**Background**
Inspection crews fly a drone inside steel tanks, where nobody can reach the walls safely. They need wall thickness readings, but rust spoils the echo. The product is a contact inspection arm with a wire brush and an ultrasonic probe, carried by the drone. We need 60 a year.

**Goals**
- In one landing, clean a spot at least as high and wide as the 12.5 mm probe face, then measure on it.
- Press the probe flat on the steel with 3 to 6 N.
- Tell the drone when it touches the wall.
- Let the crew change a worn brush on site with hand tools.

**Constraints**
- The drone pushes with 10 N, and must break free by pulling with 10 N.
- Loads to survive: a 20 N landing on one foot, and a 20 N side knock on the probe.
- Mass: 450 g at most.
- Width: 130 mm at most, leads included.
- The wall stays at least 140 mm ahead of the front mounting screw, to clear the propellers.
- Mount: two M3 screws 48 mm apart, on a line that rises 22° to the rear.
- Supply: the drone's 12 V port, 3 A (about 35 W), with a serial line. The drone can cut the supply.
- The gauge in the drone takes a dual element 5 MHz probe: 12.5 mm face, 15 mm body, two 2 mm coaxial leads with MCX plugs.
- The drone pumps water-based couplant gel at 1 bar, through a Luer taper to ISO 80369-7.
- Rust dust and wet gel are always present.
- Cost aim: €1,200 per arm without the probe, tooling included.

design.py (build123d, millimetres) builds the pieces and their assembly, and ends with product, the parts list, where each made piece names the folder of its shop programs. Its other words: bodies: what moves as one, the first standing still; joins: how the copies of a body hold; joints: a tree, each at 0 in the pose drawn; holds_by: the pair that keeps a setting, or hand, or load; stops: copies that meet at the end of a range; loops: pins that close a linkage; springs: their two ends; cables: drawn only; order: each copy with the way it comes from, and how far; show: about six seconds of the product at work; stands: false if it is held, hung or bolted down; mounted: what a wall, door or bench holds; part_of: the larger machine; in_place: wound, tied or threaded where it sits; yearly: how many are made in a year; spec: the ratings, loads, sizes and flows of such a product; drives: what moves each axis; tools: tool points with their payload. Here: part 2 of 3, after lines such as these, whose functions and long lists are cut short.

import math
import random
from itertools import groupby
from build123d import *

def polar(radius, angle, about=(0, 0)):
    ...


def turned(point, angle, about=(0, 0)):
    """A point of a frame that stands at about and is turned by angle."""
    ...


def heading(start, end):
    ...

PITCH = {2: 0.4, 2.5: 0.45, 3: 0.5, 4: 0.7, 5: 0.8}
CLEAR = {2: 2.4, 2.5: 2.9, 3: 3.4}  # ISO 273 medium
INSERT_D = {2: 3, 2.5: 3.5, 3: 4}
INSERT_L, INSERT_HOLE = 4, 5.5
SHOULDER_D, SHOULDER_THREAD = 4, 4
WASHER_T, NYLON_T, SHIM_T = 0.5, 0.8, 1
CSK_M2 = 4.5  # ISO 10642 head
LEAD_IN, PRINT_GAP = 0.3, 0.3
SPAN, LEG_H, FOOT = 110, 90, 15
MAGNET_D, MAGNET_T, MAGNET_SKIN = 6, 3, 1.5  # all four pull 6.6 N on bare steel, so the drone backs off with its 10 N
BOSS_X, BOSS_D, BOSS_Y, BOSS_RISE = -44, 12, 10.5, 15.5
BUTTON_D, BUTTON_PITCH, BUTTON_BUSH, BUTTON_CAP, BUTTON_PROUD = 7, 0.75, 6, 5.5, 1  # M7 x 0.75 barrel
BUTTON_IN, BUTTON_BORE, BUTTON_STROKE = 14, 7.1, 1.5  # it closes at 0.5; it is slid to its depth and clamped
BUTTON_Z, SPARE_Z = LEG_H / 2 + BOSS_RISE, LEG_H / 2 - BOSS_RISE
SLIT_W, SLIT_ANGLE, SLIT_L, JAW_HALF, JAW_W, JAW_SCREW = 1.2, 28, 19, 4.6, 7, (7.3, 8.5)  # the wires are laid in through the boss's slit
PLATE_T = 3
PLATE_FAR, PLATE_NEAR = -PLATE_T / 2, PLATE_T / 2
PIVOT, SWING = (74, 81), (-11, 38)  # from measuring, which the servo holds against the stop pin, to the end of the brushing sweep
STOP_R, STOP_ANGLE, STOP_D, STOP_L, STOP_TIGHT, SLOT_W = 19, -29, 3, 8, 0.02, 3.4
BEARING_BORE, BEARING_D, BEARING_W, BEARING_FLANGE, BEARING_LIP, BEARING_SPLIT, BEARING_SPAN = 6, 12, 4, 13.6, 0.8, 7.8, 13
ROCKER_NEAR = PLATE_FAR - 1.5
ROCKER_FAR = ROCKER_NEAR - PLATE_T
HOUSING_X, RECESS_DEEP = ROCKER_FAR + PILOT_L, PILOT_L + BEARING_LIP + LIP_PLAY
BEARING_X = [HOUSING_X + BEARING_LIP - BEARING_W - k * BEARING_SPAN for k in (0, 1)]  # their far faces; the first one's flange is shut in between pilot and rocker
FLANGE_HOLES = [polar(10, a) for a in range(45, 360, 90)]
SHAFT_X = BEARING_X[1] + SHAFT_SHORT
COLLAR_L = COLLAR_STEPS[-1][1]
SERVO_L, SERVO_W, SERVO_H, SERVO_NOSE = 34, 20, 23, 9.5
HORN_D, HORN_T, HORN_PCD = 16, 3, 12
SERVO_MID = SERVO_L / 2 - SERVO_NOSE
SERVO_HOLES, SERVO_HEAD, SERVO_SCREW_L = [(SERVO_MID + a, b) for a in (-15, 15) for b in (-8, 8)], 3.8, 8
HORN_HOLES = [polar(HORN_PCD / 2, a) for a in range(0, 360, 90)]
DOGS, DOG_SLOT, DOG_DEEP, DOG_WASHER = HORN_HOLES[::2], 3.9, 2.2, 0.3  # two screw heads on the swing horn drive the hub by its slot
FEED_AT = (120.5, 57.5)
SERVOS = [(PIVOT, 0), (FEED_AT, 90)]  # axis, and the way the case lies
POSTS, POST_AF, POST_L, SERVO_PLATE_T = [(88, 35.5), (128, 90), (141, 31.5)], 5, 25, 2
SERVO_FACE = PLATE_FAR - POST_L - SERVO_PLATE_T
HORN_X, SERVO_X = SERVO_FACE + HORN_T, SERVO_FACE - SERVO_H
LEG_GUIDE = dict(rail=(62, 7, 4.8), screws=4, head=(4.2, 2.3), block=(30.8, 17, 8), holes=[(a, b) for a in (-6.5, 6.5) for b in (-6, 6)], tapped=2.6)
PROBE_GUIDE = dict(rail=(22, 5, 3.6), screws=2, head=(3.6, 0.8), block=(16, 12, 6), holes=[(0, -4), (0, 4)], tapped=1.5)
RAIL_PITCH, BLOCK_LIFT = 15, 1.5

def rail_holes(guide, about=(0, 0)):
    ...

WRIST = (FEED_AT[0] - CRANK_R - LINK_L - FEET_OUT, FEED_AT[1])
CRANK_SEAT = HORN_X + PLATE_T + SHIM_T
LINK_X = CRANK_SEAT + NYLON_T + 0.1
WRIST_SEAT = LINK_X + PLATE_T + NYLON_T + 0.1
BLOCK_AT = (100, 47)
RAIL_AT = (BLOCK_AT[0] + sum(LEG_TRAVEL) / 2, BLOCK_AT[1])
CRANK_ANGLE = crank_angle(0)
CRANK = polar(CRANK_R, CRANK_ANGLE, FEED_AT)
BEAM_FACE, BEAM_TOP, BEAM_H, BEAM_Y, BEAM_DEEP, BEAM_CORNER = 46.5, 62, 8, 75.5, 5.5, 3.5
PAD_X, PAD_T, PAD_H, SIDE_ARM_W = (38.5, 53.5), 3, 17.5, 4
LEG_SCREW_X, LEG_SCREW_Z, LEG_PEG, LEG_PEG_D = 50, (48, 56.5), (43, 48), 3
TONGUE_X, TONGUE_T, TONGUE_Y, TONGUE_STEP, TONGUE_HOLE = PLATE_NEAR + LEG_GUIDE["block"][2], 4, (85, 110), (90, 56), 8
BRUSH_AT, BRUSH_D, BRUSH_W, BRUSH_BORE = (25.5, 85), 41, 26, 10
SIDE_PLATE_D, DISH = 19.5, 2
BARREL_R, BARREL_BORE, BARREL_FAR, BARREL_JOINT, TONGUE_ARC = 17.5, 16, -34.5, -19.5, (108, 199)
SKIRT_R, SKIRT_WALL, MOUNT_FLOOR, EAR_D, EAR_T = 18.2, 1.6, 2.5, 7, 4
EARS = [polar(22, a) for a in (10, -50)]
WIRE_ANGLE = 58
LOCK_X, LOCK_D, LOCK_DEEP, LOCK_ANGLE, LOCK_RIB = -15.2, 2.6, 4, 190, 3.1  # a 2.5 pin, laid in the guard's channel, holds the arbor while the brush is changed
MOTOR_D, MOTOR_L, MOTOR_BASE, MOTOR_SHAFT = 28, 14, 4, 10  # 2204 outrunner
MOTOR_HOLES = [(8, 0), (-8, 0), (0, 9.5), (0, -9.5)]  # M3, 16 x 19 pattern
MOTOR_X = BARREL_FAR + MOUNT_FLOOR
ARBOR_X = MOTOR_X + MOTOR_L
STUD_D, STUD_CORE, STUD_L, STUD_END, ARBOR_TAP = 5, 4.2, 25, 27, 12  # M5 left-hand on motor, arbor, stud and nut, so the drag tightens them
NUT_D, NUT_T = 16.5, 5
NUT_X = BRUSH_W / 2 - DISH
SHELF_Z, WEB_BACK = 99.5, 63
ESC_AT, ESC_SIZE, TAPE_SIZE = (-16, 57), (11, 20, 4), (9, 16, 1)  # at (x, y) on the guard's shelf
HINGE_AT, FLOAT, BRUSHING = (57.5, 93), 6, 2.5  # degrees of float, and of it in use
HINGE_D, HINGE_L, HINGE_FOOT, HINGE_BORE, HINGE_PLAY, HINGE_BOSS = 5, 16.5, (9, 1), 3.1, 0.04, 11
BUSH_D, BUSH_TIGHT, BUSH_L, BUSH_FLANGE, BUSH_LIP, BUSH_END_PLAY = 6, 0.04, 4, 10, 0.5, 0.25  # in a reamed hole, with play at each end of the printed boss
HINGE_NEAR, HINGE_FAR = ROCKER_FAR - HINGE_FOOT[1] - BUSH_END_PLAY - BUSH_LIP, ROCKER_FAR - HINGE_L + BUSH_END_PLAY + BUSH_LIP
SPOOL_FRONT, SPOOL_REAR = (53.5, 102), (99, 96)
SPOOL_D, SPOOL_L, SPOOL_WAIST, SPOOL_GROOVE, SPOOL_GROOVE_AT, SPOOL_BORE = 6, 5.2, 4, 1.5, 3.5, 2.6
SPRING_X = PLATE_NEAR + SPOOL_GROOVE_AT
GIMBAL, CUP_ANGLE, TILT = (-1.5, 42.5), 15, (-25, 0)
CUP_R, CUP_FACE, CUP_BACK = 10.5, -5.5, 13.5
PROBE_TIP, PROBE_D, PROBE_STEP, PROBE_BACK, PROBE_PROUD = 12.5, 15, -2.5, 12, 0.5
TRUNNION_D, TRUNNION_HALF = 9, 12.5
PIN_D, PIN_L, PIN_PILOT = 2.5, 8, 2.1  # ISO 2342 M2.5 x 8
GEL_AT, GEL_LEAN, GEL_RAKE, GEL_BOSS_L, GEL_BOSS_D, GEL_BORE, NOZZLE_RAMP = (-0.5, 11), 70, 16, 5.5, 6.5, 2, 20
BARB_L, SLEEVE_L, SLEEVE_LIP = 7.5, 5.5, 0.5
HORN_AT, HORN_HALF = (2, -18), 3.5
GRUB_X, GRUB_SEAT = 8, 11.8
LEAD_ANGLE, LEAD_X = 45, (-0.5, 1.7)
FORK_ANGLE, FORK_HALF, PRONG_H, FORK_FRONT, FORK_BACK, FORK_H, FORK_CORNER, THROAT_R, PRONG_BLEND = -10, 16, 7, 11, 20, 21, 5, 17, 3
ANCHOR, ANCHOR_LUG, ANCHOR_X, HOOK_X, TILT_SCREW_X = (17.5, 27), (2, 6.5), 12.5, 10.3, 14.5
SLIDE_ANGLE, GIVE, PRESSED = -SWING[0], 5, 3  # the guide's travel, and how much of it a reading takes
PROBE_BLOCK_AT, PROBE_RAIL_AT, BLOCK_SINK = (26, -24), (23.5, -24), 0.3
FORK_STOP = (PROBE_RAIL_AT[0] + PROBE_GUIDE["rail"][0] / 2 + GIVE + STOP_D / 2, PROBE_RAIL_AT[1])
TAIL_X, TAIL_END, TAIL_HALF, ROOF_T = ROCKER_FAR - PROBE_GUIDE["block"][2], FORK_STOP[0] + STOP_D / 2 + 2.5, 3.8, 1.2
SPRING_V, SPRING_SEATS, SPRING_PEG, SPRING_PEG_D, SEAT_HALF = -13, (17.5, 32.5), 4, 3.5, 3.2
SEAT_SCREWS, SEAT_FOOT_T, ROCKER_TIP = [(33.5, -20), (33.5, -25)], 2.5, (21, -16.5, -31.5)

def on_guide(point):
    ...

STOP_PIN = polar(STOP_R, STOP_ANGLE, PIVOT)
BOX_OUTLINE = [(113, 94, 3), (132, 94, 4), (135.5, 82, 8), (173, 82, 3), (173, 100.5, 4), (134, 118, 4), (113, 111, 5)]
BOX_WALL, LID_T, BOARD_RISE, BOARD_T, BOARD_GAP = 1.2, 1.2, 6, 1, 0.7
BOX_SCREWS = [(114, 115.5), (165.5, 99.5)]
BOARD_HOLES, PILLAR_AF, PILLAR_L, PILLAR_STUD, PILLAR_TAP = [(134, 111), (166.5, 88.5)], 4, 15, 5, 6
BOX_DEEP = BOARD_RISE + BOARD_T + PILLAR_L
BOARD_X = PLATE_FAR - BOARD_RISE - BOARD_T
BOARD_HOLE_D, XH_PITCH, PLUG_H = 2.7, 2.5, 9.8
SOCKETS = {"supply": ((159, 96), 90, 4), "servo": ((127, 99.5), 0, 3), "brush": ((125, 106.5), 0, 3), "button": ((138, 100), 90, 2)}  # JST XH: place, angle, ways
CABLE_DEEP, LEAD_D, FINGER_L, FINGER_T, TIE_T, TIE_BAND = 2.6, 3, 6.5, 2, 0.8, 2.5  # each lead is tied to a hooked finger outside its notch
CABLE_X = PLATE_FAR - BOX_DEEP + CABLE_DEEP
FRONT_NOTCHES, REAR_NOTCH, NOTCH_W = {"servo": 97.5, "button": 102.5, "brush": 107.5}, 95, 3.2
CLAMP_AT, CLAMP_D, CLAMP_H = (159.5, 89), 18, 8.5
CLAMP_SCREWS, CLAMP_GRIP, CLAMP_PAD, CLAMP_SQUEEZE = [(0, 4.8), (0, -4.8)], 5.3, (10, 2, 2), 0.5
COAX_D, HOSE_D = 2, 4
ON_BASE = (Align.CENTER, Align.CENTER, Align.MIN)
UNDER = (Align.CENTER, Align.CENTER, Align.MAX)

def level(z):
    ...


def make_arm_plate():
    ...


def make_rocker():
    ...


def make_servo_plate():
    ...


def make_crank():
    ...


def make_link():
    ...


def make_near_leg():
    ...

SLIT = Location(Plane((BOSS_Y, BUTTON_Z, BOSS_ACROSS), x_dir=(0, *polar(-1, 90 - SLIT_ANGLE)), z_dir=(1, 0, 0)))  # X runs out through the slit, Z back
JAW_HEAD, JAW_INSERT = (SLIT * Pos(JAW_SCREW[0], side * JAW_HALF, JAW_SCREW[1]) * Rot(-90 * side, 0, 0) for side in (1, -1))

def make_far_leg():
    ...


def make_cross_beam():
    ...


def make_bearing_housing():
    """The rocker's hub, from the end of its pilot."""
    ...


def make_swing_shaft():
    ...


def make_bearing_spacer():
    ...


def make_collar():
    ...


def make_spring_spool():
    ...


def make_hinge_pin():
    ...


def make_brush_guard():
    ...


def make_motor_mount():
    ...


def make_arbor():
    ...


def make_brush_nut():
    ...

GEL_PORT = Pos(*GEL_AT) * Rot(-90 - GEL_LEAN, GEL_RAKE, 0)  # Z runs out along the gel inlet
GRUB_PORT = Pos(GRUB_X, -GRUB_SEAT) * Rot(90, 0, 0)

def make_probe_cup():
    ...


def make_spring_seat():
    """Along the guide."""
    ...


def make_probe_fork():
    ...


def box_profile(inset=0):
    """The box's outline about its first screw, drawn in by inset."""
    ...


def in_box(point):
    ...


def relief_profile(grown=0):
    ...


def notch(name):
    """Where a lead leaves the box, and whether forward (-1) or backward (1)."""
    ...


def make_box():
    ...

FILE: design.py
def make_lid():
    with BuildPart() as lid:
        extrude(box_profile(), -LID_T)
        chamfer(lid.edges().group_by(Axis.Z)[0], 0.6)
        with BuildSketch():  # lips that locate it
            add(box_profile(BOX_WALL + 0.2))
            add(box_profile(BOX_WALL + 1.4), mode=Mode.SUBTRACT)
            with Locations(in_box(((BOX_OUTLINE[0][0] + BOX_OUTLINE[3][0]) / 2, REAR_NOTCH))):
                Rectangle(40, 60, mode=Mode.INTERSECT)
        extrude(amount=1.2)
        for (y, z), out in map(notch, SOCKETS):  # tongues that close the notches
            with Locations(in_box((y - out * BOX_WALL / 2, z))):
                Box(BOX_WALL - PRINT_GAP, NOTCH_W - 2 * PRINT_GAP, CABLE_DEEP - NOTCH_W / 2, align=ON_BASE)
        with Locations(*map(in_box, BOARD_HOLES)):
            Hole(CLEAR[2.5] / 2)
    return lid.part


def on_board(point):
    """The board faces away from the plate, so its y runs down."""
    return (in_box(point)[0], -in_box(point)[1])


def board_profile():
    with BuildSketch() as profile:
        add(box_profile(BOX_WALL + BOARD_GAP))
        add(relief_profile(BOX_WALL + BOARD_GAP), mode=Mode.SUBTRACT)
    return Rot(180, 0, 0) * profile.sketch


def make_board():
    with BuildPart() as board:
        extrude(board_profile(), BOARD_T, dir=(0, 0, 1))
        with Locations(*map(on_board, BOARD_HOLES)):
            Hole(BOARD_HOLE_D / 2)
    return board.part


def make_lead_clamp():
    with BuildPart() as clamp:
        Cylinder(CLAMP_D / 2, CLAMP_H, align=ON_BASE)
        fillet(clamp.edges().sort_by(Axis.Z)[-1], 1.5)
        Box(CLAMP_D, COAX_D + PRINT_GAP, 2 * COAX_D + PRINT_GAP, align=ON_BASE, mode=Mode.SUBTRACT)
        Box(CLAMP_PAD[0] + PRINT_GAP, COAX_D + PRINT_GAP, 2 * COAX_D + CLAMP_PAD[2] - CLAMP_SQUEEZE, align=ON_BASE, mode=Mode.SUBTRACT)
        with Locations(*((*p, CLAMP_H) for p in CLAMP_SCREWS)):
            CounterBoreHole(CLEAR[2.5] / 2, 2.6, CLAMP_H - CLAMP_GRIP)
    return clamp.part


# ---------------------------------------------------------------- springs

def hooked(x, first, second, post_d):
    """The ends of a spring whose hooks go round two posts, each given as (body, centre)."""
    return tuple((body, (x, *polar(post_d / 2, heading(other, centre), centre))) for (body, centre), (_, other) in ((first, second), (second, first)))


def spring_ends():
    """Body and point of both ends of each spring."""
    return {"Balance spring": hooked(SPRING_X, ("head", SPOOL_FRONT), ("arm", SPOOL_REAR), SPOOL_WAIST),
            "Contact spring": tuple((body, (0, *on_guide((seat, SPRING_V)))) for body, seat in zip(("fork", "rocker"), SPRING_SEATS)),
            "Tilt spring": hooked(HOOK_X, ("cup", turned(HORN_AT, CUP_ANGLE, GIMBAL)), ("fork", ANCHOR), 3)}


SPRINGS = {"Balance spring": dict(wire=0.7, outer=5.5, active_coils=36, free_length=34.5, ends="hooks"),  # 6 to 13 N
           "Contact spring": dict(wire=0.5, outer=5, active_coils=12, free_length=20, ends="closed"),  # 4 N at a reading, on the probe's middle plane
           "Tilt spring": dict(wire=0.3, outer=3.7, active_coils=22, free_length=13.5, ends="hooks")}


def fitted_length(name):
    (_, start), (_, end) = spring_ends()[name]
    return math.dist(start, end)


def coil(name):
    with BuildPart() as spring:
        Cylinder(SPRINGS[name]["outer"] / 2, fitted_length(name), align=ON_BASE)
        Hole(SPRINGS[name]["outer"] / 2 - SPRINGS[name]["wire"])
    return spring.part


def make_balance_spring():
    return coil("Balance spring")


def make_contact_spring():
    return coil("Contact spring")


def make_tilt_spring():
    return coil("Tilt spring")


# ---------------------------------------------------------------- bought parts

def hexagon(across_flats):
    with BuildSketch() as shape:
        RegularPolygon(across_flats / 2, 6, major_radius=False)
    return shape.sketch


def make_cap_screw(d, length):
    head, key = {2: (3.8, 1.5), 2.5: (4.5, 2), 3: (5.5, 2.5)}[d]
    with BuildPart() as screw:  # ISO 4762
        Cylinder(head / 2, d, align=ON_BASE)
        Cylinder(d / 2, length, align=UNDER)
        rims = screw.edges().filter_by(GeomType.CIRCLE).sort_by(Axis.Z)
        chamfer([rims[0], rims[-1]], 0.1 * d)
        extrude(level(d) * hexagon(key), -0.55 * d, mode=Mode.SUBTRACT)
    return screw.part


def make_button_screw(d, length):
    head, high, key = {2.5: (4.7, 1.3, 1.5), 3: (5.7, 1.65, 2), 4: (7.6, 2.2, 2.5)}[d]
    with BuildPart() as screw:  # ISO 7380
        Cylinder(head / 2, high, align=ON_BASE)
        fillet(screw.edges().sort_by(Axis.Z)[-1], high - 0.25)
        Cylinder(d / 2, length, align=UNDER)
        extrude(level(high) * hexagon(key), -0.6 * high, mode=Mode.SUBTRACT)
    return screw.part


def make_countersunk_screw(length, head=CSK_M2):
    with BuildPart() as screw:  # ISO 10642 M2
        Cone(1, head / 2, head / 2 - 1, align=UNDER)
        Cylinder(1, length, align=UNDER)
        extrude(hexagon(1.3), -0.9, mode=Mode.SUBTRACT)
    return screw.part


def make_set_screw(d, length):
    with BuildPart() as screw:  # ISO 4026
        Cylinder(d / 2, length, align=UNDER)
        chamfer(screw.edges().filter_by(GeomType.CIRCLE), 0.1 * d)
        extrude(hexagon(d / 2), -0.6 * d, mode=Mode.SUBTRACT)
    return screw.part


def make_low_head_screw(length):
    with BuildPart() as screw:  # M2, sold with the MGN5 rail
        Cylinder(PROBE_GUIDE["head"][0] / 2 - 0.1, PROBE_GUIDE["head"][1], align=ON_BASE)
        Cylinder(1, length, align=UNDER)
        extrude(level(PROBE_GUIDE["head"][1]) * hexagon(1.3), -1, mode=Mode.SUBTRACT)
    return screw.part


def make_pivot_screw():
    with BuildPart() as screw:
        Cylinder(PIN_D / 2, PIN_L, align=UNDER)
        chamfer(screw.edges().filter_by(GeomType.CIRCLE), 0.2)
        Box(PIN_D, 0.4, 1.6, mode=Mode.SUBTRACT)
    return screw.part


def make_shoulder_screw(length):
    with BuildPart() as screw:  # the shoulder stands on z = 0
        Cylinder(SHOULDER_D / 2 - 0.02, length, align=ON_BASE)
        Cylinder(1.5, SHOULDER_THREAD, align=UNDER)
        with Locations(level(length)):
            Cylinder(3, 3, align=ON_BASE)
        extrude(level(length + 3) * hexagon(2), -2, mode=Mode.SUBTRACT)
    return screw.part


def make_nut(d, flats, high, collar):
    with BuildPart() as nut:  # ISO 10511
        extrude(hexagon(flats), high)
        Cylinder(0.47 * flats, high + collar, align=ON_BASE)
        fillet(nut.edges().sort_by(Axis.Z)[-1], 0.8)
        Hole(d / 2)
    return nut.part


def make_ring(bore, outside, high, align=ON_BASE):
    with BuildPart() as ring:
        Cylinder(outside / 2, high, align=align)
        if bore:
            Hole(bore / 2)
    return ring.part


def make_hinge_bush():
    with BuildPart() as bush:
        Cylinder(BUSH_FLANGE / 2, BUSH_LIP, align=ON_BASE)
        Cylinder((BUSH_D + BUSH_TIGHT) / 2, BUSH_L - BUSH_LIP, align=UNDER)
        Hole((HINGE_D + HINGE_PLAY) / 2)
    return bush.part


def make_bearing_outer(flange):
    with BuildPart() as ring:
        Cylinder(flange / 2, BEARING_LIP, align=ON_BASE)
        Cylinder(BEARING_D / 2, BEARING_W, align=ON_BASE)
        Hole(BEARING_SPLIT / 2 + 0.02)
        with Locations((0, 0, 0), (0, 0, BEARING_W)):
            Cylinder(BEARING_D / 2 - 0.6, 0.5, mode=Mode.SUBTRACT)
    return ring.part


def make_servo_case():
    with BuildPart() as case:
        with BuildSketch():
            with Locations((SERVO_MID, 0)):
                RectangleRounded(SERVO_L, SERVO_W, 2)
        extrude(amount=SERVO_H)
        with Locations(level(SERVO_H)):
            with Locations(*SERVO_HOLES):
                Cylinder(0.8, SERVO_SCREW_L, align=UNDER, mode=Mode.SUBTRACT)
            Cylinder(4.03, 5, align=UNDER, mode=Mode.SUBTRACT)
    return case.part


def make_servo_horn():
    with BuildPart() as horn:
        Cylinder(HORN_D / 2, HORN_T - 0.2, align=UNDER)
        Cylinder(4, HORN_T + 4.9, align=UNDER)
        with Locations(*HORN_HOLES):
            Hole(1)
    return horn.part


def raceways(guide):
    _, width, high = guide["rail"]
    return [(0, side * width / 2, 0.7 * high) for side in (-1, 1)]


def make_rail(guide):
    (length, _, high), (head, sunk) = guide["rail"], guide["head"]
    with BuildPart() as rail:
        Box(*guide["rail"], align=ON_BASE)
        with Locations(*raceways(guide)):
            Box(length, high / 4, high / 4, mode=Mode.SUBTRACT)
        with Locations(*((*p, high) for p in rail_holes(guide))):
            CounterBoreHole(CLEAR[2] / 2, head / 2, sunk)
    return rail.part


def make_slide_block(guide):
    (length, width, high), (_, rail_w, rail_h) = guide["block"], guide["rail"]
    with BuildPart() as block:
        with Locations(level(high)):
            Box(length, width, high - BLOCK_LIFT, align=UNDER)
            with Locations(*guide["holes"]):
                Cylinder(1, guide["tapped"], align=UNDER, mode=Mode.SUBTRACT)
        Box(length, rail_w + 0.08, rail_h + 0.3, align=ON_BASE, mode=Mode.SUBTRACT)
        with Locations(*raceways(guide)):
            Box(length, rail_h / 4 - 0.08, rail_h / 4 - 0.08)
    return block.part


def make_motor_stator():
    with BuildPart() as stator:
        Cylinder(MOTOR_D / 2 - 0.5, MOTOR_BASE, align=ON_BASE)
        Cylinder(5, MOTOR_L - 2.1, align=ON_BASE)
        with BuildSketch(level(MOTOR_BASE + 2)):
            with PolarLocations(7.6, 12):
                Rectangle(6.6, 2.2)
        extrude(amount=4)
        Hole(1.52)
        with Locations(*MOTOR_HOLES):
            Cylinder(1.5, MOTOR_BASE, align=ON_BASE, mode=Mode.SUBTRACT)
    return stator.part


def make_motor_rotor():
    with BuildPart() as rotor:
        with Locations(level(MOTOR_L)):
            Cylinder(MOTOR_D / 2, MOTOR_L - MOTOR_BASE - 0.5, align=UNDER)
            Cylinder(STUD_D / 2, MOTOR_SHAFT, align=ON_BASE)
        Cylinder(11.3, MOTOR_L - 2, align=ON_BASE, mode=Mode.SUBTRACT)
        Cylinder(1.5, MOTOR_L, align=ON_BASE)
    return rotor.part


def wire_row(root, wires, crimps, scatter):
    """One row of crimped wires that stand out from the radius root."""
    points = []
    for k in range(wires):
        angle = (k + scatter.uniform(-0.1, 0.1)) * 360 / wires
        tip, lean = BRUSH_D / 2 - scatter.uniform(0, 1.2), scatter.uniform(-0.22, 0.22) * 360 / wires
        spine = [(root + (tip - root) * j / crimps, angle + lean * j / crimps + 0.9 * (-1) ** j) for j in range(crimps + 1)]
        points += [polar(r, a - math.degrees(0.33 / r)) for r, a in spine] + [polar(r, a + math.degrees(0.33 / r)) for r, a in reversed(spine)]
    with BuildSketch() as row:
        Polygon(*points, align=None, rotation=scatter.uniform(0, 360))
    return row.sketch


def make_brush_fill():
    rows, wire, packed, scatter = 13, 0.7, 16.5, random.Random(1)
    width = BRUSH_W - 1
    with BuildPart() as fill:
        Cylinder(SIDE_PLATE_D / 2 - 0.5, width)
        Cylinder(packed, width - 2)
        layers = []
        for k in range(rows):
            row = wire_row(SIDE_PLATE_D / 2, 60, 3, scatter) if k == rows - 1 else wire_row(packed + 0.2, 44, 1, scatter)
            layers.append(extrude(level(-width / 2 + k * (width - wire) / (rows - 1)) * row, wire, mode=Mode.PRIVATE))
        add(layers)
        Hole(NUT_D / 2 + 0.6)
    return fill.part


def make_brush_hub():
    with BuildPart() as hub:
        Cylinder(NUT_D / 2 + 0.6, BRUSH_W)
        with Locations((0, 0, BRUSH_W / 2 - 0.5)):
            Cylinder(SIDE_PLATE_D / 2, 1.2, align=ON_BASE)
        fillet(hub.edges().sort_by(Axis.Z)[-1], 0.7)
        with Locations((0, 0, -BRUSH_W / 2)):
            Cylinder(SIDE_PLATE_D / 2, 0.5, align=ON_BASE)
        with Locations(level(NUT_X)):
            Cylinder(NUT_D / 2 + 0.2, NUT_T, align=ON_BASE, mode=Mode.SUBTRACT)
        Hole(BRUSH_BORE / 2)
    return hub.part


def make_probe():
    with BuildPart() as probe:
        with Locations(Plane.YZ.offset(PROBE_STEP)):
            Cylinder(PROBE_D / 2, PROBE_BACK - PROBE_STEP, align=ON_BASE)
            Cylinder(PROBE_TIP / 2, PROBE_STEP - CUP_FACE + PROBE_PROUD, align=UNDER)
            Cylinder(PROBE_TIP / 2 - 0.5, PROBE_D, align=UNDER, mode=Mode.SUBTRACT)
            Box(PROBE_TIP - 4, 0.5, PROBE_STEP - CUP_FACE + PROBE_PROUD, rotation=(0, 0, -45), align=UNDER)  # acoustic barrier
    return probe.part


def make_delay_line():
    with BuildPart() as face:
        with Locations(Plane.YZ.offset(PROBE_STEP)):
            Cylinder(PROBE_TIP / 2 - 0.5, PROBE_STEP - CUP_FACE + PROBE_PROUD, align=UNDER)
            Box(PROBE_TIP - 4, 0.5, PROBE_D, rotation=(0, 0, -45), align=UNDER, mode=Mode.SUBTRACT)
    return face.part


def make_hose_barb():
    with BuildPart() as barb:
        extrude(hexagon(5), 2)
        Cylinder(1.5, 3, align=UNDER)
        Cylinder(1.5, BARB_L, align=ON_BASE)
        Hole(0.8)
    return barb.part


def make_hose_sleeve():
    with BuildPart() as sleeve:
        Cylinder(3.8, SLEEVE_L, align=ON_BASE)
        fillet(sleeve.edges().filter_by(GeomType.CIRCLE), 0.8)
        with Locations(level(SLEEVE_L)):
            CounterBoreHole(1.5, HOSE_D / 2 + 0.1, SLEEVE_L - SLEEVE_LIP)
    return sleeve.part


def make_button_body():
    with BuildPart() as body:
        Cylinder(BUTTON_D / 2, BUTTON_IN, align=UNDER)
        Cylinder(BUTTON_D / 2 - 0.4, BUTTON_BUSH, align=ON_BASE)
        with Locations(*((0, 0, BUTTON_PITCH * k + 0.55) for k in range(8))):
            Cylinder(BUTTON_D / 2, 0.35)
        with Locations(level(BUTTON_BUSH)):
            Cylinder(2.7, 4 + BUTTON_STROKE, align=UNDER, mode=Mode.SUBTRACT)
        with Locations((1.1, 0, -BUTTON_IN), (-1.1, 0, -BUTTON_IN)):
            Box(0.4, 1.6, 3, align=UNDER)
    return body.part


def make_button_cap():
    with BuildPart() as cap:
        Cylinder(2.65, BUTTON_CAP + 4, align=UNDER)
        fillet(cap.edges().sort_by(Axis.Z)[-1], 0.3)
    return cap.part


def make_speed_controller():
    with BuildPart() as esc:
        Box(*ESC_SIZE, align=ON_BASE)
        fillet(esc.edges().filter_by(Axis.Y), 1.2)
    return esc.part


def make_foam_tape():
    with BuildPart() as tape:
        Box(*TAPE_SIZE, align=ON_BASE)
    return tape.part


def make_connector(ways):
    with BuildPart() as connector:  # JST XH header with its keyed plug in it
        Box(XH_PITCH * ways + 2.4, 5.75, 7, align=ON_BASE)
        Box(XH_PITCH * ways + 0.8, 4.1, PLUG_H, align=ON_BASE)
    return connector.part


def make_cable_tie():
    loop = (LEAD_D + NOTCH_W) / 2 + FINGER_T
    with BuildPart() as tie:  # about the lead
        with BuildSketch():
            with Locations(((loop - LEAD_D) / 2, 0)):
                RectangleRounded(loop + 2 * TIE_T, LEAD_D + 2 * TIE_T, TIE_T)
                Rectangle(loop, LEAD_D, mode=Mode.SUBTRACT)
        extrude(amount=TIE_BAND)
        with Locations((loop - LEAD_D / 2 + TIE_T / 2, 0)):
            Box(3.5, 4, 4.5, align=(Align.MIN, Align.CENTER, Align.MIN))
    return tie.part


def make_clamp_pad():
    with BuildPart() as pad:  # at its free size
        Box(*CLAMP_PAD, align=ON_BASE)
    return pad.part


def make_pillar(d, flats, length, stud):
    with BuildPart() as pillar:
        extrude(hexagon(flats), length)
        Cylinder(d / 2, stud, align=UNDER)
        with Locations(level(length)):
            Cylinder(d / 2, PILLAR_TAP, align=UNDER, mode=Mode.SUBTRACT)
    return pillar.part


def make_luer():
    with BuildPart() as luer:
        Cylinder(5, 5, align=ON_BASE)
        with Locations(level(5)):
            Cone(5, 2.4, 6, align=ON_BASE)
        with Locations(level(11)):
            Cone(2.225, 2, 7.5, align=ON_BASE)  # 6% male taper, ISO 80369-7
        Hole(1)
    return luer.part


def make_plug(d, length):
    with BuildPart() as plug:
        Cylinder(d / 2, length, align=ON_BASE)
        chamfer(plug.edges().sort_by(Axis.Z)[0], 0.5)
        with Locations(level(length)):
            Cylinder(d / 2 - 0.6, 3, align=UNDER, mode=Mode.SUBTRACT)
    return plug.part


# ---------------------------------------------------------------- assembly

def near(x, point, angle=0):
    """A place whose Z points across to the near side."""
    return Location(Plane.YZ.offset(x)) * Pos(*point) * Rot(0, 0, angle)


def far(x, point, angle=0):
    return near(x, point, angle) * Rot(180, 0, 0)


def along(origin, way):
    return Location(Plane(origin, z_dir=way))


def between_ends(name):
    (_, start), (_, end) = spring_ends()[name]
    return along(start, Vector(end) - Vector(start))


FRONT, BACK, NEAR, FAR, ABOVE, BELOW = (0, -1, 0), (0, 1, 0), (1, 0, 0), (-1, 0, 0), (0, 0, 1), (0, 0, -1)
CUP, FORK = near(0, GIMBAL, CUP_ANGLE), near(0, GIMBAL, FORK_ANGLE)
LEG_X = (SPAN - FOOT) / 2
FAR_LEG = near(-LEG_X, (0, 0))
LUER_AT, LUER_WAY = (12, 271, 73), (0.85, 0.3, 0.43)
SUPPLY_PLUG, SUPPLY_WAY = (36, 263, 80), (0.83, -0.55, 0)
COAX_PLUGS, COAX_WAY = [(17, 292, 76.5), (15.5, 298, 75.5)], (-0.8, -0.5, -0.3)
SPLICE_AT = (-16, 42, 113.5)
SLEEVE_AT, SLEEVE_WAY, PAIR = (44, 191, 50), (0.42, -0.3, 0.86), (1.6, 1.2, -0.4)  # PAIR: from one coax to the other

if __name__ == "__main__":
    inserts = {d: make_ring(d, INSERT_D[d], INSERT_L, UNDER) for d in INSERT_D}
    magnet, spool, bush = make_ring(0, MAGNET_D, MAGNET_T), make_spring_spool(), make_hinge_bush()
    pillar, post = make_pillar(2.5, PILLAR_AF, PILLAR_L, PILLAR_STUD), make_pillar(3, POST_AF, POST_L, PLATE_T)
    inner_ring, servo_case, servo_horn = make_ring(BEARING_BORE, BEARING_SPLIT, BEARING_W), make_servo_case(), make_servo_horn()
    m2x3, m2x5, m2x6, m25x8 = make_cap_screw(2, 3), make_cap_screw(2, 5), make_cap_screw(2, 6), make_cap_screw(2.5, 8)
    dome_m25x6, dome_m25x8, dome_m3x6, dome_m3x8 = make_button_screw(2.5, 6), make_button_screw(2.5, 8), make_button_screw(3, 6), make_button_screw(3, 8)
    sunk_m2x4, sunk_m2x5, low_m2x6 = make_countersunk_screw(4), make_countersunk_screw(5), make_low_head_screw(6)
    servo_screw, link_screw = make_countersunk_screw(SERVO_SCREW_L, SERVO_HEAD), make_shoulder_screw(4)
    washer, nylon_washer, dog_washer, shim = make_ring(3.2, 7, WASHER_T), make_ring(4.3, 9, NYLON_T), make_ring(2.2, 5, DOG_WASHER), make_ring(3.1, 6, SHIM_T, UNDER)
    link_pins, probe_rail_holes = [near(CRANK_SEAT, CRANK), far(WRIST_SEAT, WRIST)], [on_guide(p) for p in rail_holes(PROBE_GUIDE, PROBE_RAIL_AT)]
    stop_pin, pivot_screw, three_way, coax_plug, tie = make_ring(0, STOP_D, STOP_L), make_pivot_screw(), make_connector(3), make_plug(4, 10), make_cable_tie()
    assembly = Compound(children=[
        near(PLATE_FAR, PIVOT) * make_arm_plate(),  # Arm plate-1
        near(SHAFT_X, PIVOT) * make_swing_shaft(),  # Swing shaft-1
        near(PLATE_NEAR, PIVOT) * make_collar(),  # Collar-1
        near(PLATE_NEAR + COLLAR_L, PIVOT) * make_button_screw(3, 12),  # Shaft screw-1
        far(BEARING_X[0] + BEARING_W, PIVOT) * make_bearing_outer(BEARING_FLANGE),  # Bearing outer ring-1
        near(BEARING_X[0], PIVOT) * inner_ring,  # Bearing inner ring-1
        near(BEARING_X[1], PIVOT) * make_bearing_outer(BEARING_D),  # Far bearing outer ring-1
        near(BEARING_X[1], PIVOT) * inner_ring,  # Far bearing inner ring-1
        near(BEARING_X[1] + BEARING_W, PIVOT) * make_bearing_spacer(),  # Bearing spacer-1
        far(BEARING_X[1], PIVOT) * make_button_screw(4, 6),  # Bearing screw-1
        far(HOUSING_X, PIVOT) * make_bearing_housing(),  # Bearing housing-1
        near(ROCKER_FAR, PIVOT) * make_rocker(),  # Rocker-1
        *[near(ROCKER_NEAR, turned(p, 0, PIVOT)) * sunk_m2x5 for p in FLANGE_HOLES],  # Flange screw
        near(PLATE_NEAR - STOP_L, STOP_PIN) * stop_pin,  # Stop pin-1
        *[far(PLATE_FAR, p) * post for p in POSTS],  # Servo post
        near(SERVO_FACE, PIVOT) * make_servo_plate(),  # Servo plate-1
        *[far(SERVO_FACE, p) * dome_m3x6 for p in POSTS],  # Post screw
        *[near(SERVO_X, axis, angle) * servo_case for axis, angle in SERVOS],  # Servo case
        *[near(HORN_X, axis, angle) * servo_horn for axis, angle in ((PIVOT, 0), (FEED_AT, CRANK_ANGLE))],  # Servo horn
        *[near(SERVO_FACE + SERVO_PLATE_T, turned(p, angle, axis)) * servo_screw for axis, angle in SERVOS for p in SERVO_HOLES],  # Servo screw
        *[near(HORN_X, turned(p, 0, PIVOT)) * dog_washer for p in DOGS],  # Horn washer
        *[near(HORN_X + DOG_WASHER, turned(p, 0, PIVOT)) * m2x3 for p in DOGS],  # Horn screw
        *[near(PLATE_NEAR, p) * spool for p in (SPOOL_FRONT, SPOOL_REAR)],  # Spring spool
        *[near(PLATE_NEAR + SPOOL_L, p) * dome_m25x8 for p in (SPOOL_FRONT, SPOOL_REAR)],  # Spool screw
        between_ends("Balance spring") * make_balance_spring(),  # Balance spring-1

        near(PLATE_NEAR, RAIL_AT) * make_rail(LEG_GUIDE),  # Rail-1
        near(PLATE_NEAR, BLOCK_AT) * make_slide_block(LEG_GUIDE),  # Slide block-1
        *[near(PLATE_NEAR + LEG_GUIDE["rail"][2] - LEG_GUIDE["head"][1], p) * m2x5 for p in rail_holes(LEG_GUIDE, RAIL_AT)],  # Rail screw
        Pos(0, BEAM_FACE, BEAM_TOP) * make_cross_beam(),  # Cross beam-1
        *[near(TONGUE_X + TONGUE_T, turned(p, 0, BLOCK_AT)) * m2x6 for p in LEG_GUIDE["holes"]],  # Block screw
        near(HORN_X, FEED_AT, CRANK_ANGLE) * make_crank(),  # Crank-1
        *[near(HORN_X + PLATE_T, turned(p, CRANK_ANGLE, FEED_AT)) * sunk_m2x5 for p in HORN_HOLES],  # Crank screw
        near(LINK_X, CRANK, heading(CRANK, WRIST)) * make_link(),  # Link-1
        *[place * shim for place in link_pins],  # Link shim
        *[place * nylon_washer for place in link_pins],  # Link washer
        *[place * link_screw for place in link_pins],  # Link screw
        near(LEG_X, (0, 0)) * make_near_leg(),  # Near leg-1
        FAR_LEG * make_far_leg(),  # Far leg-1
        *[along((side * LEG_SCREW_X, BEAM_FACE, z), BACK) * inserts[3] for side in (1, -1) for z in LEG_SCREW_Z],  # Leg insert
        *[along((side * LEG_SCREW_X, BEAM_FACE + PAD_T, z), BACK) * dome_m3x8 for side in (1, -1) for z in LEG_SCREW_Z],  # Leg screw
        *[along((side * LEG_X, MAGNET_SKIN, z), BACK) * magnet for side in (1, -1) for z in (FOOT / 2, LEG_H - FOOT / 2)],  # Magnet
        along((BOSS_X, BOSS_Y + 0.5, SPARE_Z), FRONT) * inserts[3],  # Boss insert-1
        Pos(BOSS_X, BOSS_Y, BUTTON_Z) * Rot(90, 0, 0) * make_button_body(),  # Contact switch-1
        along((BOSS_X, -BUTTON_PROUD, BUTTON_Z), FRONT) * make_button_cap(),  # Contact button-1
        FAR_LEG * JAW_INSERT * inserts[2.5],  # Jaw insert-1
        FAR_LEG * JAW_HEAD * dome_m25x8,  # Jaw screw-1

        far(ROCKER_FAR, HINGE_AT) * make_hinge_pin(),  # Hinge pin-1
        far(ROCKER_FAR - HINGE_L, HINGE_AT) * washer,  # Hinge washer-1
        far(ROCKER_FAR - HINGE_L - WASHER_T, HINGE_AT) * make_button_screw(3, 20),  # Hinge screw-1
        *[place * bush for place in (near(HINGE_NEAR, HINGE_AT), far(HINGE_FAR, HINGE_AT))],  # Hinge bush
        near(0, BRUSH_AT) * make_brush_guard(),  # Brush guard-1
        *[far(BARREL_JOINT, turned(p, 0, BRUSH_AT)) * inserts[2.5] for p in EARS],  # Guard insert
        near(PLATE_NEAR, SPOOL_FRONT) * inserts[2.5],  # Guard insert-3
        near(BARREL_FAR, BRUSH_AT) * make_motor_mount(),  # Motor mount-1
        *[far(BARREL_JOINT - EAR_T, turned(p, 0, BRUSH_AT)) * m25x8 for p in EARS],  # Mount screw
        near(MOTOR_X, BRUSH_AT) * make_motor_stator(),  # Motor stator-1
        near(MOTOR_X, BRUSH_AT) * make_motor_rotor(),  # Motor rotor-1
        *[far(BARREL_FAR, turned(p, 0, BRUSH_AT)) * dome_m3x6 for p in MOTOR_HOLES],  # Motor screw
        near(ARBOR_X, BRUSH_AT, LOCK_ANGLE) * make_arbor(),  # Arbor-1
        near(STUD_END, BRUSH_AT) * make_set_screw(STUD_D, STUD_L),  # Brush stud-1
        near(0, BRUSH_AT) * make_brush_hub(),  # Brush hub-1
        near(0, BRUSH_AT) * make_brush_fill(),  # Brush wires-1
        near(NUT_X, BRUSH_AT) * make_brush_nut(),  # Brush nut-1
        Pos(ESC_AT[0] + 1, ESC_AT[1] - 2, SHELF_Z) * make_foam_tape(),  # Foam tape-1
        Pos(*ESC_AT, SHELF_Z + TAPE_SIZE[2]) * make_speed_controller(),  # Speed controller-1

        FORK * make_probe_fork(),  # Probe fork-1
        *[near(TAIL_X, p) * inserts[2] for p in probe_rail_holes],  # Tail insert
        near(TAIL_X, on_guide(PROBE_RAIL_AT), SLIDE_ANGLE) * make_rail(PROBE_GUIDE),  # Probe rail-1
        *[near(TAIL_X + PROBE_GUIDE["rail"][2] - PROBE_GUIDE["head"][1], p) * low_m2x6 for p in probe_rail_holes],  # Probe rail screw
        near(TAIL_X, on_guide(PROBE_BLOCK_AT), SLIDE_ANGLE) * make_slide_block(PROBE_GUIDE),  # Probe block-1
        *[near(ROCKER_NEAR - BLOCK_SINK, on_guide(turned(p, 0, PROBE_BLOCK_AT))) * sunk_m2x4 for p in PROBE_GUIDE["holes"]],  # Probe block screw
        far(ROCKER_NEAR, on_guide(FORK_STOP)) * stop_pin,  # Fork stop-1
        near(0, GIMBAL, SLIDE_ANGLE) * make_spring_seat(),  # Spring seat-1
        *[near(ROCKER_NEAR + SEAT_FOOT_T, on_guide(p)) * m2x5 for p in SEAT_SCREWS],  # Seat screw
        near(ANCHOR_LUG[1], ANCHOR) * inserts[2],  # Anchor insert-1
        near(ANCHOR_X, ANCHOR) * make_cap_screw(2, 10),  # Anchor screw-1
        near(ANCHOR_LUG[1], ANCHOR) * make_ring(2.1, 3, ANCHOR_X - ANCHOR_LUG[1]),  # Anchor spacer-1
        between_ends("Contact spring") * make_contact_spring(),  # Contact spring-1
        CUP * make_probe_cup(),  # Probe cup-1
        *[place * pivot_screw for place in (near(FORK_HALF, GIMBAL), far(-FORK_HALF, GIMBAL))],  # Pivot screw
        CUP * make_probe(),  # Probe-1
        CUP * make_delay_line(),  # Probe face-1
        *[CUP * place * inserts[3] for place in (GRUB_PORT, GEL_PORT * Pos(0, 0, GEL_BOSS_L), Pos(*HORN_AT, HORN_HALF))],  # Cup insert
        CUP * GRUB_PORT * Pos(0, 0, PROBE_D / 2 + 4 - GRUB_SEAT) * make_set_screw(3, 4),  # Probe set screw-1
        CUP * GEL_PORT * Pos(0, 0, GEL_BOSS_L) * make_hose_barb(),  # Hose barb-1
        CUP * GEL_PORT * Pos(0, 0, GEL_BOSS_L + 2) * make_hose_sleeve(),  # Hose sleeve-1
        CUP * Pos(*HORN_AT, TILT_SCREW_X) * make_cap_screw(3, 16),  # Tilt screw-1
        CUP * Pos(*HORN_AT, HORN_HALF) * washer,  # Tilt washer-1
        CUP * Pos(*HORN_AT, HORN_HALF + WASHER_T) * make_nut(3, 5.5, 2.4, 1.6),  # Tilt nut-1
        between_ends("Tilt spring") * make_tilt_spring(),  # Tilt spring-1

        near(PLATE_FAR, BOX_SCREWS[0]) * make_box(),  # Box-1
        *[near(PLATE_FAR, p) * inserts[3] for p in BOX_SCREWS],  # Box insert
        *[near(PLATE_NEAR, p) * dome_m3x6 for p in BOX_SCREWS],  # Box screw
        *[far(PLATE_FAR - BOARD_RISE, p) * inserts[2.5] for p in BOARD_HOLES],  # Board insert
        far(PLATE_FAR - BOARD_RISE, BOX_SCREWS[0]) * make_board(),  # Board-1

        *[far(BOARD_X, p) * pillar for p in BOARD_HOLES],  # Pillar
        far(BOARD_X, *SOCKETS["supply"][:2]) * make_connector(4),  # Supply connector-1
        far(BOARD_X, *SOCKETS["servo"][:2]) * three_way,  # Servo connector-1
        far(BOARD_X, *SOCKETS["brush"][:2]) * three_way,  # Brush connector-1
        far(BOARD_X, *SOCKETS["button"][:2]) * make_connector(2),  # Button connector-1
        *[Pos(CABLE_X, y + out * PRINT_GAP, z) * Rot(-90 * out, 0, 0) * tie for (y, z), out in map(notch, SOCKETS)],  # Cable tie
        near(PLATE_FAR - BOX_DEEP, BOX_SCREWS[0]) * make_lid(),  # Lid-1
        *[far(PLATE_FAR - BOX_DEEP - LID_T, p) * dome_m25x6 for p in BOARD_HOLES],  # Lid screw
        near(PLATE_NEAR, CLAMP_AT) * make_lead_clamp(),  # Lead clamp-1
        near(PLATE_NEAR + 2 * COAX_D, CLAMP_AT) * make_clamp_pad(),  # Clamp pad-1
        *[near(PLATE_NEAR + CLAMP_GRIP, turned(p, 0, CLAMP_AT)) * dome_m25x8 for p in CLAMP_SCREWS],  # Clamp screw
        along(Vector(SLEEVE_AT) + Vector(PAIR) / 2, SLEEVE_WAY) * make_ring(4.2, 4.8, 7, Align.CENTER),  # Lead sleeve-1
        Pos(*SPLICE_AT) * make_ring(2.8, 3.4, 9, Align.CENTER),  # Splice sleeve-1
        along(LUER_AT, LUER_WAY) * make_luer(),  # Luer valve-1
        along(SUPPLY_PLUG, SUPPLY_WAY) * make_plug(4.5, 10),  # Supply plug-1
        *[along(p, COAX_WAY) * coax_plug for p in COAX_PLUGS],  # Coax plug
    ])


# ---------------------------------------------------------------- cables
# Loops hang free between their ends; each of their points goes with the nearest body

def on(body, *points):
    return [(body, Vector(p)) for p in points]


def cable(d, finish, route):
    path = Edge.make_spline([p for _, p in route])
    return {"d": d, "finish": finish, "through": [[body, list(p), list(path.tangent_at(p))] for body, p in route]}


def twisted(d, strands, lay, route, untwisted=None):
    """Black wires that wind round the route once in each lay. They lie side by side between two bodies and on the untwisted one."""
    whole, radius = Edge.make_spline([p for _, p in route]), 0.52 * d / math.sin(math.pi / strands)
    wires, side, turn = [[] for _ in range(strands)], Vector(0, 0.6, 0.8), 0
    for body, run in groupby(route, key=lambda r: r[0]):
        points = [p for _, p in run]
        start, end = (whole.param_at_point(p) for p in (points[0], points[-1]))
        steps, winds = max(round(4 * (end - start) * whole.length / lay), 2), body != untwisted
        for k in range(steps + 1):
            at = start + (end - start) * k / steps
            centre, way = whole @ at, whole % at
            side, turn = (side - way * side.dot(way)).normalized(), turn + 90 * (winds and k > 0)
            for n, wire in enumerate(wires):
                a, b = polar(radius, turn + 360 * n / strands)
                out = side * a + way.cross(side) * b
                wire.append([body, list(centre + out), list(way + way.cross(out) * (math.tau / lay * (winds and 0 < k < steps)))])
    return [{"d": d, "finish": "black rubber", "through": wire} for wire in wires]


def from_board(name):
    """From a plug up under the lid and out through its notch."""
    (y, z), top = SOCKETS[name][0], BOARD_X - PLUG_H
    (wall, height), out = notch(name)
    return on("arm", (top, y, z), (CABLE_X, y + 7 * out, (z + height) / 2), *((CABLE_X, wall + k * out, height) for k in (-2, 0.5, 3)))


def coax_route(k):
    leave = [(CUP * Rot(LEAD_ANGLE, 0, 0) * Pos(LEAD_X[k], 0, r)).position for r in (PROBE_D / 2, CUP_R + 1)]
    drop = [[(15, -1.5, 27), (16, -1, 18.5), (15, 5, 12), (14, 16.5, 10.5)], [(17.5, 0, 28), (18.5, 0.5, 18), (17.5, 8, 10.5), (15.5, 20, 8)]][k]
    loop = [(10, 50, 15), (11, 150, 26.5), (27, 185, 30.5), SLEEVE_AT, (49.5, 180, 68), (45, 165, 82), (31, 149, 85.5), (17, 135, 85.5), (6, 134, 87)]
    x = PLATE_NEAR + COAX_D * (k + 0.5)
    clamp = [(x, CLAMP_AT[0] + y, CLAMP_AT[1]) for y in (-CLAMP_D / 2 - 4, -CLAMP_D / 2, 0, CLAMP_D / 2)]
    tail = [(3.5, 183, 92.5), (8, 218, 91), (12, 258, 90.5), (16, 285, 89.5), (21.5, 297, 84.5)]
    beside = lambda points, shift: [Vector(p) + Vector(shift) * k for p in points]
    return (on("cup", *leave) + on("fork", *drop[:2]) + on("rocker", *drop[2:], *beside(loop[:1], PAIR)) + on("arm", *beside(loop[1:], PAIR), *clamp, *beside(tail[:-1], (1.2, 0, -1.7)), *beside(tail[-1:], (0.5, 4, -1.5)))
            + on("arm", Vector(COAX_PLUGS[k]) - Vector(COAX_WAY) * 3, COAX_PLUGS[k]))


HOSE_END = CUP * GEL_PORT * Pos(0, 0, GEL_BOSS_L + BARB_L)
HOSE_ROUTE = (on("cup", *((HOSE_END * Pos(0, 0, r)).position for r in (-4, 0)), (-17.3, -0.5, 59), (-22.3, 2.5, 58.5))  # no bend is tighter than 12
              + on("fork", (-28.5, 11.5, 53.5), (-31.5, 21.5, 46)) + on("rocker", (-33, 40, 33.5))
              + on("arm", (-35.5, 124, 38), (-33.5, 166, 79), (-30, 200, 80), (-21, 241, 69), (-8, 266, 66.5), Vector(LUER_AT) - Vector(LUER_WAY) * 5, LUER_AT))
SUPPLY_ROUTE = from_board("supply") + on("arm", (-23, 215, 84), (-20, 266, 76), (-8, 276, 78), (8, 273, 81), (26, 268, 80.5), SUPPLY_PLUG)


def servo_socket(k, side):
    axis, angle = SERVOS[k]
    return (SERVO_X + 9.5, *turned((SERVO_MID, side * SERVO_W / 2), angle, axis))


SERVO_ROUTE = from_board("servo") + on("arm", (-24, 102, 97.5), (-30, 96, 97), (-37, 89, 95.5), servo_socket(0, 1))
FEED_ROUTE = on("arm", servo_socket(0, -1), (-42, 88, 66), (-42, 99, 64), servo_socket(1, 1))
ESC_FRONT, ESC_Z = ESC_AT[1] - ESC_SIZE[1] / 2, SHELF_Z + TAPE_SIZE[2] + ESC_SIZE[2] / 2
# The brush's lead crosses to the head along the swing axis, and the button's to the legs square to the slide, so their lengths hardly change
BRUSH_ROUTE = (from_board("brush") + on("arm", (-20.5, 102, 107), (-21, 91, 103), (-29, 83, 98.5), (-37, 78, 96), (-38, 70.5, 95.5))
               + on("head", (-17, 77, 104), (-16, 72.5, 110), (-16, 63, 118), (-16, 50.5, 122), (-16, 44, 120.5), *(Vector(SPLICE_AT) + Vector(0, 0, z) for z in (4, 0, -4)),
                    (-15, 43, 105), (ESC_AT[0] + 2.5, ESC_FRONT, ESC_Z)))
MOTOR_ROUTE = on("head", *((MOTOR_X + 2.5, *polar(r, WIRE_ANGLE, BRUSH_AT)) for r in (MOTOR_D / 2 - 0.5, SKIRT_R + 1)),
                 (-30, 39, 107), (-30.5, 46, 110.5), (-30, 53, 108.5), (-27.5, 57, 104), (ESC_AT[0] - ESC_SIZE[0] / 2, ESC_AT[1], ESC_Z))
BUTTON_ROUTE = (from_board("button") + on("arm", (-25, 105, 102), (-35, 104, 98), (-47, 104, 92), (-55.5, 96, 89), (-56.5, 83, 90), (-57, 74, 86))
                + on("legs", (-45, 66, 45), (-42, 57, 40.5), (-44, 51, 35), (-50, 49, 31.5), (-57, 46, 35), (-59, 39, 43), (-57.5, 32, 52),
                     *((FAR_LEG * SLIT * Pos(r, 0, z)).position for r, z in ((BOSS_D / 2 + 1, SLIT_L), (BUTTON_D / 2, SLIT_L - 0.3), (0.5, BUTTON_IN + 3)))))


# ---------------------------------------------------------------- product

BLACKENED = "blackened steel"


def made(name, material, finish):
    return {name: {"folder": name.lower().replace(" ", "_"), "material": material, "finish": finish}}


def thread(d, start, end, male=False):
    return {"male": male, "d": d, "pitch": PITCH[d], "from": list(start), "to": list(end)}


def forming(d, pitch, start, end):
    """A male thread that forms its own in the plastic, which also locks it."""
    return {"male": True, "d": d, "pitch": -pitch, "from": [0, 0, start], "to": [0, 0, end]}


def standard(name, finish):
    return {"bought": name, "finish": finish}


def fastener(name, finish=BLACKENED):
    return {"bought": name, "material": "stainless steel 304", "finish": finish}


def unit(name, material, finish, grams, *threads):
    return {"bought": name, "material": material, "finish": finish, "grams": grams, **({"threads": list(threads)} if threads else {})}


def copies(name, count, first=1):
    return [f"{name}-{k}" for k in range(first, first + count)]


def put(what, way=None, travel=20):
    return {"put": [what] if isinstance(what, str) else what, **({"from": list(way), "travel": travel} if way else {})}


def out_of(place):
    return tuple(place.z_axis.direction)


def hinge(name, parent, child, point, x=0, **more):
    return {"name": name, "type": "hinge", "on": parent, "moves": child, "at": [x, *point], "axis": list(NEAR), **more}


NYLON, ALUMINIUM, STAINLESS = "PA12", "aluminium 6061-T6", "stainless steel 303"
DYED, ANODISED = "#2a2a2c plastic", "#26282b anodised aluminium"
SERVO = "Dynamixel XC330-T288-T servo 12 V 0.9 A, 288:1 metal gears, magnetic encoder"
MOTOR = "brushless outrunner motor 2204, 1400 KV, 12 V 24 W, shaft with left-hand thread"
GUIDE, SMALL_GUIDE = "linear guide MGN7H, rail 62 long", "linear guide MGN5C, rail 22 long"
BEARING, FAR_BEARING = "stainless flanged ball bearing SMF126ZZ 6 x 12 x 4", "stainless ball bearing SMR126ZZ 6 x 12 x 4"
BRUSH, PROBE = "wheel brush 41 x 26, bore 10, crimped stainless wire 0.1", "dual element ultrasonic probe 5 MHz, 12.5 mm face"
SWITCH = "momentary push button switch, threaded barrel M7 x 0.75, travel 1.5"
CUP_REAR, GIVE_WAY = (0, *polar(1, CUP_ANGLE)), (0, *polar(1, SLIDE_ANGLE))


def block_threads(guide):
    top = guide["block"][2]
    return [thread(2, (*p, top), (*p, top - guide["tapped"])) for p in guide["holes"]]


def pillar_threads(d, length, stud):
    return [thread(d, (0, 0, 0), (0, 0, -stud), True), thread(d, (0, 0, length), (0, 0, length - PILLAR_TAP))]


product = {
    "name": "Drone contact inspection arm with wire brush and ultrasonic probe",
    "yearly": 60,
    "part_of": "inspection drone",
    "stands": False,
    "mounted": ["Arm plate-1"],
    "pieces": {
        **{k: v for name in ("Near leg", "Far leg", "Spring seat", "Brush guard", "Motor mount", "Probe fork", "Probe cup", "Box", "Lid", "Lead clamp")
           for k, v in made(name, NYLON, DYED).items()},
        **{k: v for name in ("Arm plate", "Rocker", "Servo plate", "Cross beam", "Crank", "Link", "Arbor", "Brush nut", "Spring spool", "Bearing housing")
           for k, v in made(name, ALUMINIUM, ANODISED).items()},
        **{k: v for name in ("Bearing spacer", "Collar") for k, v in made(name, ALUMINIUM, "aluminium").items()},
        **{k: v for name in ("Swing shaft", "Hinge pin") for k, v in made(name, STAINLESS, "stainless steel").items()},
        **{k: v for name in SPRINGS for k, v in made(name, "stainless steel 304", "stainless steel").items()},
        **made("Board", "FR4", "green plastic"),
        "Bearing outer ring": unit(BEARING, "stainless steel", "stainless steel", 1.2),
        "Bearing inner ring": unit(BEARING, "stainless steel", "stainless steel", 0.7),
        "Far bearing outer ring": unit(FAR_BEARING, "stainless steel", "stainless steel", 1),
        "Far bearing inner ring": unit(FAR_BEARING, "stainless steel", "stainless steel", 0.7),
        "Hinge bush": unit("flanged polymer plain bearing GFM-0506-04, 5 x 6 x 4", "PA6-GF30", "dark grey plastic", 0.1),
        "Servo case": unit(SERVO, "PC", "black plastic", 21),
        "Servo horn": unit(SERVO, "aluminium", ANODISED, 2, *(thread(2, (*p, 0), (*p, 0.2 - HORN_T)) for p in HORN_HOLES)),
        "Rail": unit(GUIDE, "stainless steel", BLACKENED, 13.5),
        "Slide block": unit(GUIDE, "stainless steel", BLACKENED, 15, *block_threads(LEG_GUIDE)),
        "Probe rail": unit(SMALL_GUIDE, "stainless steel", BLACKENED, 3),
        "Probe block": unit(SMALL_GUIDE, "stainless steel", BLACKENED, 5, *block_threads(PROBE_GUIDE)),
        "Probe rail screw": unit("low head rail screw M2 x 6", "stainless steel", BLACKENED, 0.2, thread(2, (0, 0, 0), (0, 0, -6), True)),
        "Servo screw": unit("countersunk thread-forming screw 2 x 8", "stainless steel", BLACKENED, 0.2, forming(2, 0.6, -SERVO_PLATE_T, -SERVO_SCREW_L)),
        "Servo post": unit("hexagon pillar M3 x 25, male-female, stud 3 long", "aluminium", ANODISED, 1.4, *pillar_threads(3, POST_L, PLATE_T)),
        "Motor stator": unit(MOTOR, "aluminium", "dark grey paint", 14, *(thread(3, (*p, 0), (*p, MOTOR_BASE)) for p in MOTOR_HOLES)),
        "Motor rotor": unit(MOTOR, "steel", "dark grey paint", 11, thread(5, (0, 0, MOTOR_L), (0, 0, MOTOR_L + MOTOR_SHAFT), True)),
        "Speed controller": unit("brushless speed controller 12 A, 2-4S, in heat-shrink sleeve", "FR4", "#b8434a plastic", 3),
        "Foam tape": unit("double-sided foam tape pad 16 x 9 x 1", "foam", "black rubber", 0.1),
        "Brush stud": unit("socket set screw ISO 4026 M5 x 25, left-hand thread", "stainless steel", "stainless steel", 3, thread(STUD_D, (0, 0, 0), (0, 0, -STUD_L), True)),
        "Brush hub": unit(BRUSH, "stainless steel", "stainless steel", 12),
        "Brush wires": unit(BRUSH, "stainless steel", "#77736a steel", 28),
        "Probe": unit(PROBE, "stainless steel", "stainless steel", 9),
        "Probe face": unit(PROBE, "PS", "#9a6a5e plastic", 0.4),
        "Contact switch": unit(SWITCH, "brass", "chrome", 2.5),
        "Contact button": unit(SWITCH, "ABS", "black plastic", 0.2),
        "Hose barb": unit("hose barb M3 with thread sealant, for 4 x 2.5 silicone tube", "stainless steel", "chrome", 0.6, thread(3, (0, 0, 0), (0, 0, -3), True)),
        "Hose sleeve": unit("clamping sleeve for 4 mm tube", "PP", "#6b7078 plastic", 0.2),
        "Luer valve": unit("Luer slip check valve ISO 80369-7 with barb for 4 x 2.5 tube", "PC", "#e0403c plastic", 1),
        "Supply plug": unit("keyed 4-pin micro circular plug 3 A", "PA6", "black plastic", 1),
        "Coax plug": unit("MCX coaxial plug", "brass", "black plastic", 0.8),
        "Splice sleeve": unit("heat-shrink sleeve 3.4 x 9", "rubber", "black rubber", 0.1),
        "Lead sleeve": unit("heat-shrink sleeve 4.8 x 7", "rubber", "black rubber", 0.1),
        **{f"{name.title()} connector": unit(f"JST XH {ways}-way header and keyed plug 3 A", "PA6", "white plastic", 0.5) for name, (_, _, ways) in SOCKETS.items()},
        "Pillar": unit("hexagon pillar M2.5 x 15, male-female", "aluminium", "aluminium", 0.5, *pillar_threads(2.5, PILLAR_L, PILLAR_STUD)),
        "Link screw": unit("socket shoulder screw 4 x 4, M3", "stainless steel", BLACKENED, 1.1, thread(3, (0, 0, 0), (0, 0, -SHOULDER_THREAD), True)),
        "Link shim": unit("shim ring DIN 988 3 x 6 x 1", "stainless steel", "stainless steel", 0.2),
        "Anchor spacer": unit("spacer sleeve for M2, 3 x 6", "stainless steel", BLACKENED, 0.2),
        "Pivot screw": unit("slotted headless screw with shank ISO 2342 M2.5 x 8", "stainless steel", BLACKENED, 0.3,
                            forming(PIN_D, PITCH[PIN_D], TRUNNION_HALF - FORK_HALF, -PIN_L)),
        "Clamp pad": unit("self-adhesive EPDM strip 2 x 2, 10 long", "rubber EPDM", "black rubber", 0.1),
        "Cable tie": unit("cable tie 2.5 wide, cut short", "PA6", "black plastic", 0.1),
        "Magnet": standard(f"MAGNET {MAGNET_D}x{MAGNET_T}", "nickel"),
        "Tilt nut": fastener("ISO10511 M3"), "Stop pin": fastener("ISO2338 3x8"), "Fork stop": fastener("ISO2338 3x8"),
        "Flange screw": fastener("ISO10642 M2x5"), "Crank screw": fastener("ISO10642 M2x5"), "Probe block screw": fastener("ISO10642 M2x4"),
        "Horn screw": fastener("ISO4762 M2x3"), "Rail screw": fastener("ISO4762 M2x5"), "Seat screw": fastener("ISO4762 M2x5"), "Block screw": fastener("ISO4762 M2x6"),
        "Anchor screw": fastener("ISO4762 M2x10"), "Mount screw": fastener("ISO4762 M2.5x8"),
        "Shaft screw": fastener("ISO7380 M3x12"), "Bearing screw": fastener("ISO7380 M4x6"), "Tilt screw": fastener("ISO4762 M3x16"),
        "Lid screw": fastener("ISO7380 M2.5x6"), "Spool screw": fastener("ISO7380 M2.5x8"), "Clamp screw": fastener("ISO7380 M2.5x8"), "Jaw screw": fastener("ISO7380 M2.5x8"),
        "Motor screw": fastener("ISO7380 M3x6"), "Box screw": fastener("ISO7380 M3x6"), "Post screw": fastener("ISO7380 M3x6"),
        "Leg screw": fastener("ISO7380 M3x8"), "Hinge screw": fastener("ISO7380 M3x20"),
        "Probe set screw": fastener("ISO4026 M3x4", "stainless steel"),
        "Hinge washer": fastener("ISO7089 M3"), "Tilt washer": fastener("ISO7089 M3"), "Horn washer": fastener("ISO7089 M2"),
        "Link washer": standard("NYLON M4", "black plastic"),
        **{f"{name} insert": standard("INSERT M3x4", "brass") for name in ("Leg", "Boss", "Cup", "Box")},
        **{f"{name} insert": standard("INSERT M2.5x4", "brass") for name in ("Guard", "Jaw", "Board")},
        **{f"{name} insert": standard("INSERT M2x4", "brass") for name in ("Tail", "Anchor")},
    },
    "bodies": {
        "arm": ["Arm plate-1"],
        "rocker": ["Rocker-1", "Bearing housing-1", "Bearing outer ring-1", "Far bearing outer ring-1", *copies("Flange screw", 4), "Stop pin-1",
                   "Servo horn-1", *copies("Horn screw", 2), *copies("Horn washer", 2), "Hinge pin-1", "Hinge washer-1", "Hinge screw-1",
                   "Probe block-1", *copies("Probe block screw", 2), "Fork stop-1", "Spring seat-1", *copies("Seat screw", 2)],
        "head": ["Brush guard-1", *copies("Hinge bush", 2), *copies("Guard insert", 3), "Spring spool-1", "Spool screw-1", "Motor mount-1", *copies("Mount screw", 2),
                 "Motor stator-1", *copies("Motor screw", 4), "Speed controller-1", "Foam tape-1", "Splice sleeve-1"],
        "brush": ["Motor rotor-1", "Arbor-1", "Brush stud-1", "Brush hub-1", "Brush wires-1", "Brush nut-1"],
        "crank": ["Crank-1", "Servo horn-2", *copies("Crank screw", 4), "Link shim-1", "Link washer-1", "Link screw-1"],
        "link": ["Link-1"],
        "legs": ["Cross beam-1", "Slide block-1", *copies("Block screw", 4), "Link shim-2", "Link washer-2", "Link screw-2", "Near leg-1", "Far leg-1",
                 *copies("Leg insert", 4), *copies("Leg screw", 4), *copies("Magnet", 4), "Boss insert-1", "Contact switch-1", "Jaw insert-1", "Jaw screw-1"],
        "button": ["Contact button-1"],
        "fork": ["Probe fork-1", *copies("Tail insert", 2), "Probe rail-1", *copies("Probe rail screw", 2), "Anchor insert-1", "Anchor screw-1", "Anchor spacer-1"],
        "cup": ["Probe cup-1", "Probe-1", "Probe face-1", *copies("Cup insert", 3), "Probe set screw-1", "Hose barb-1", "Hose sleeve-1",
                "Tilt screw-1", "Tilt washer-1", "Tilt nut-1", *copies("Pivot screw", 2)],
    },
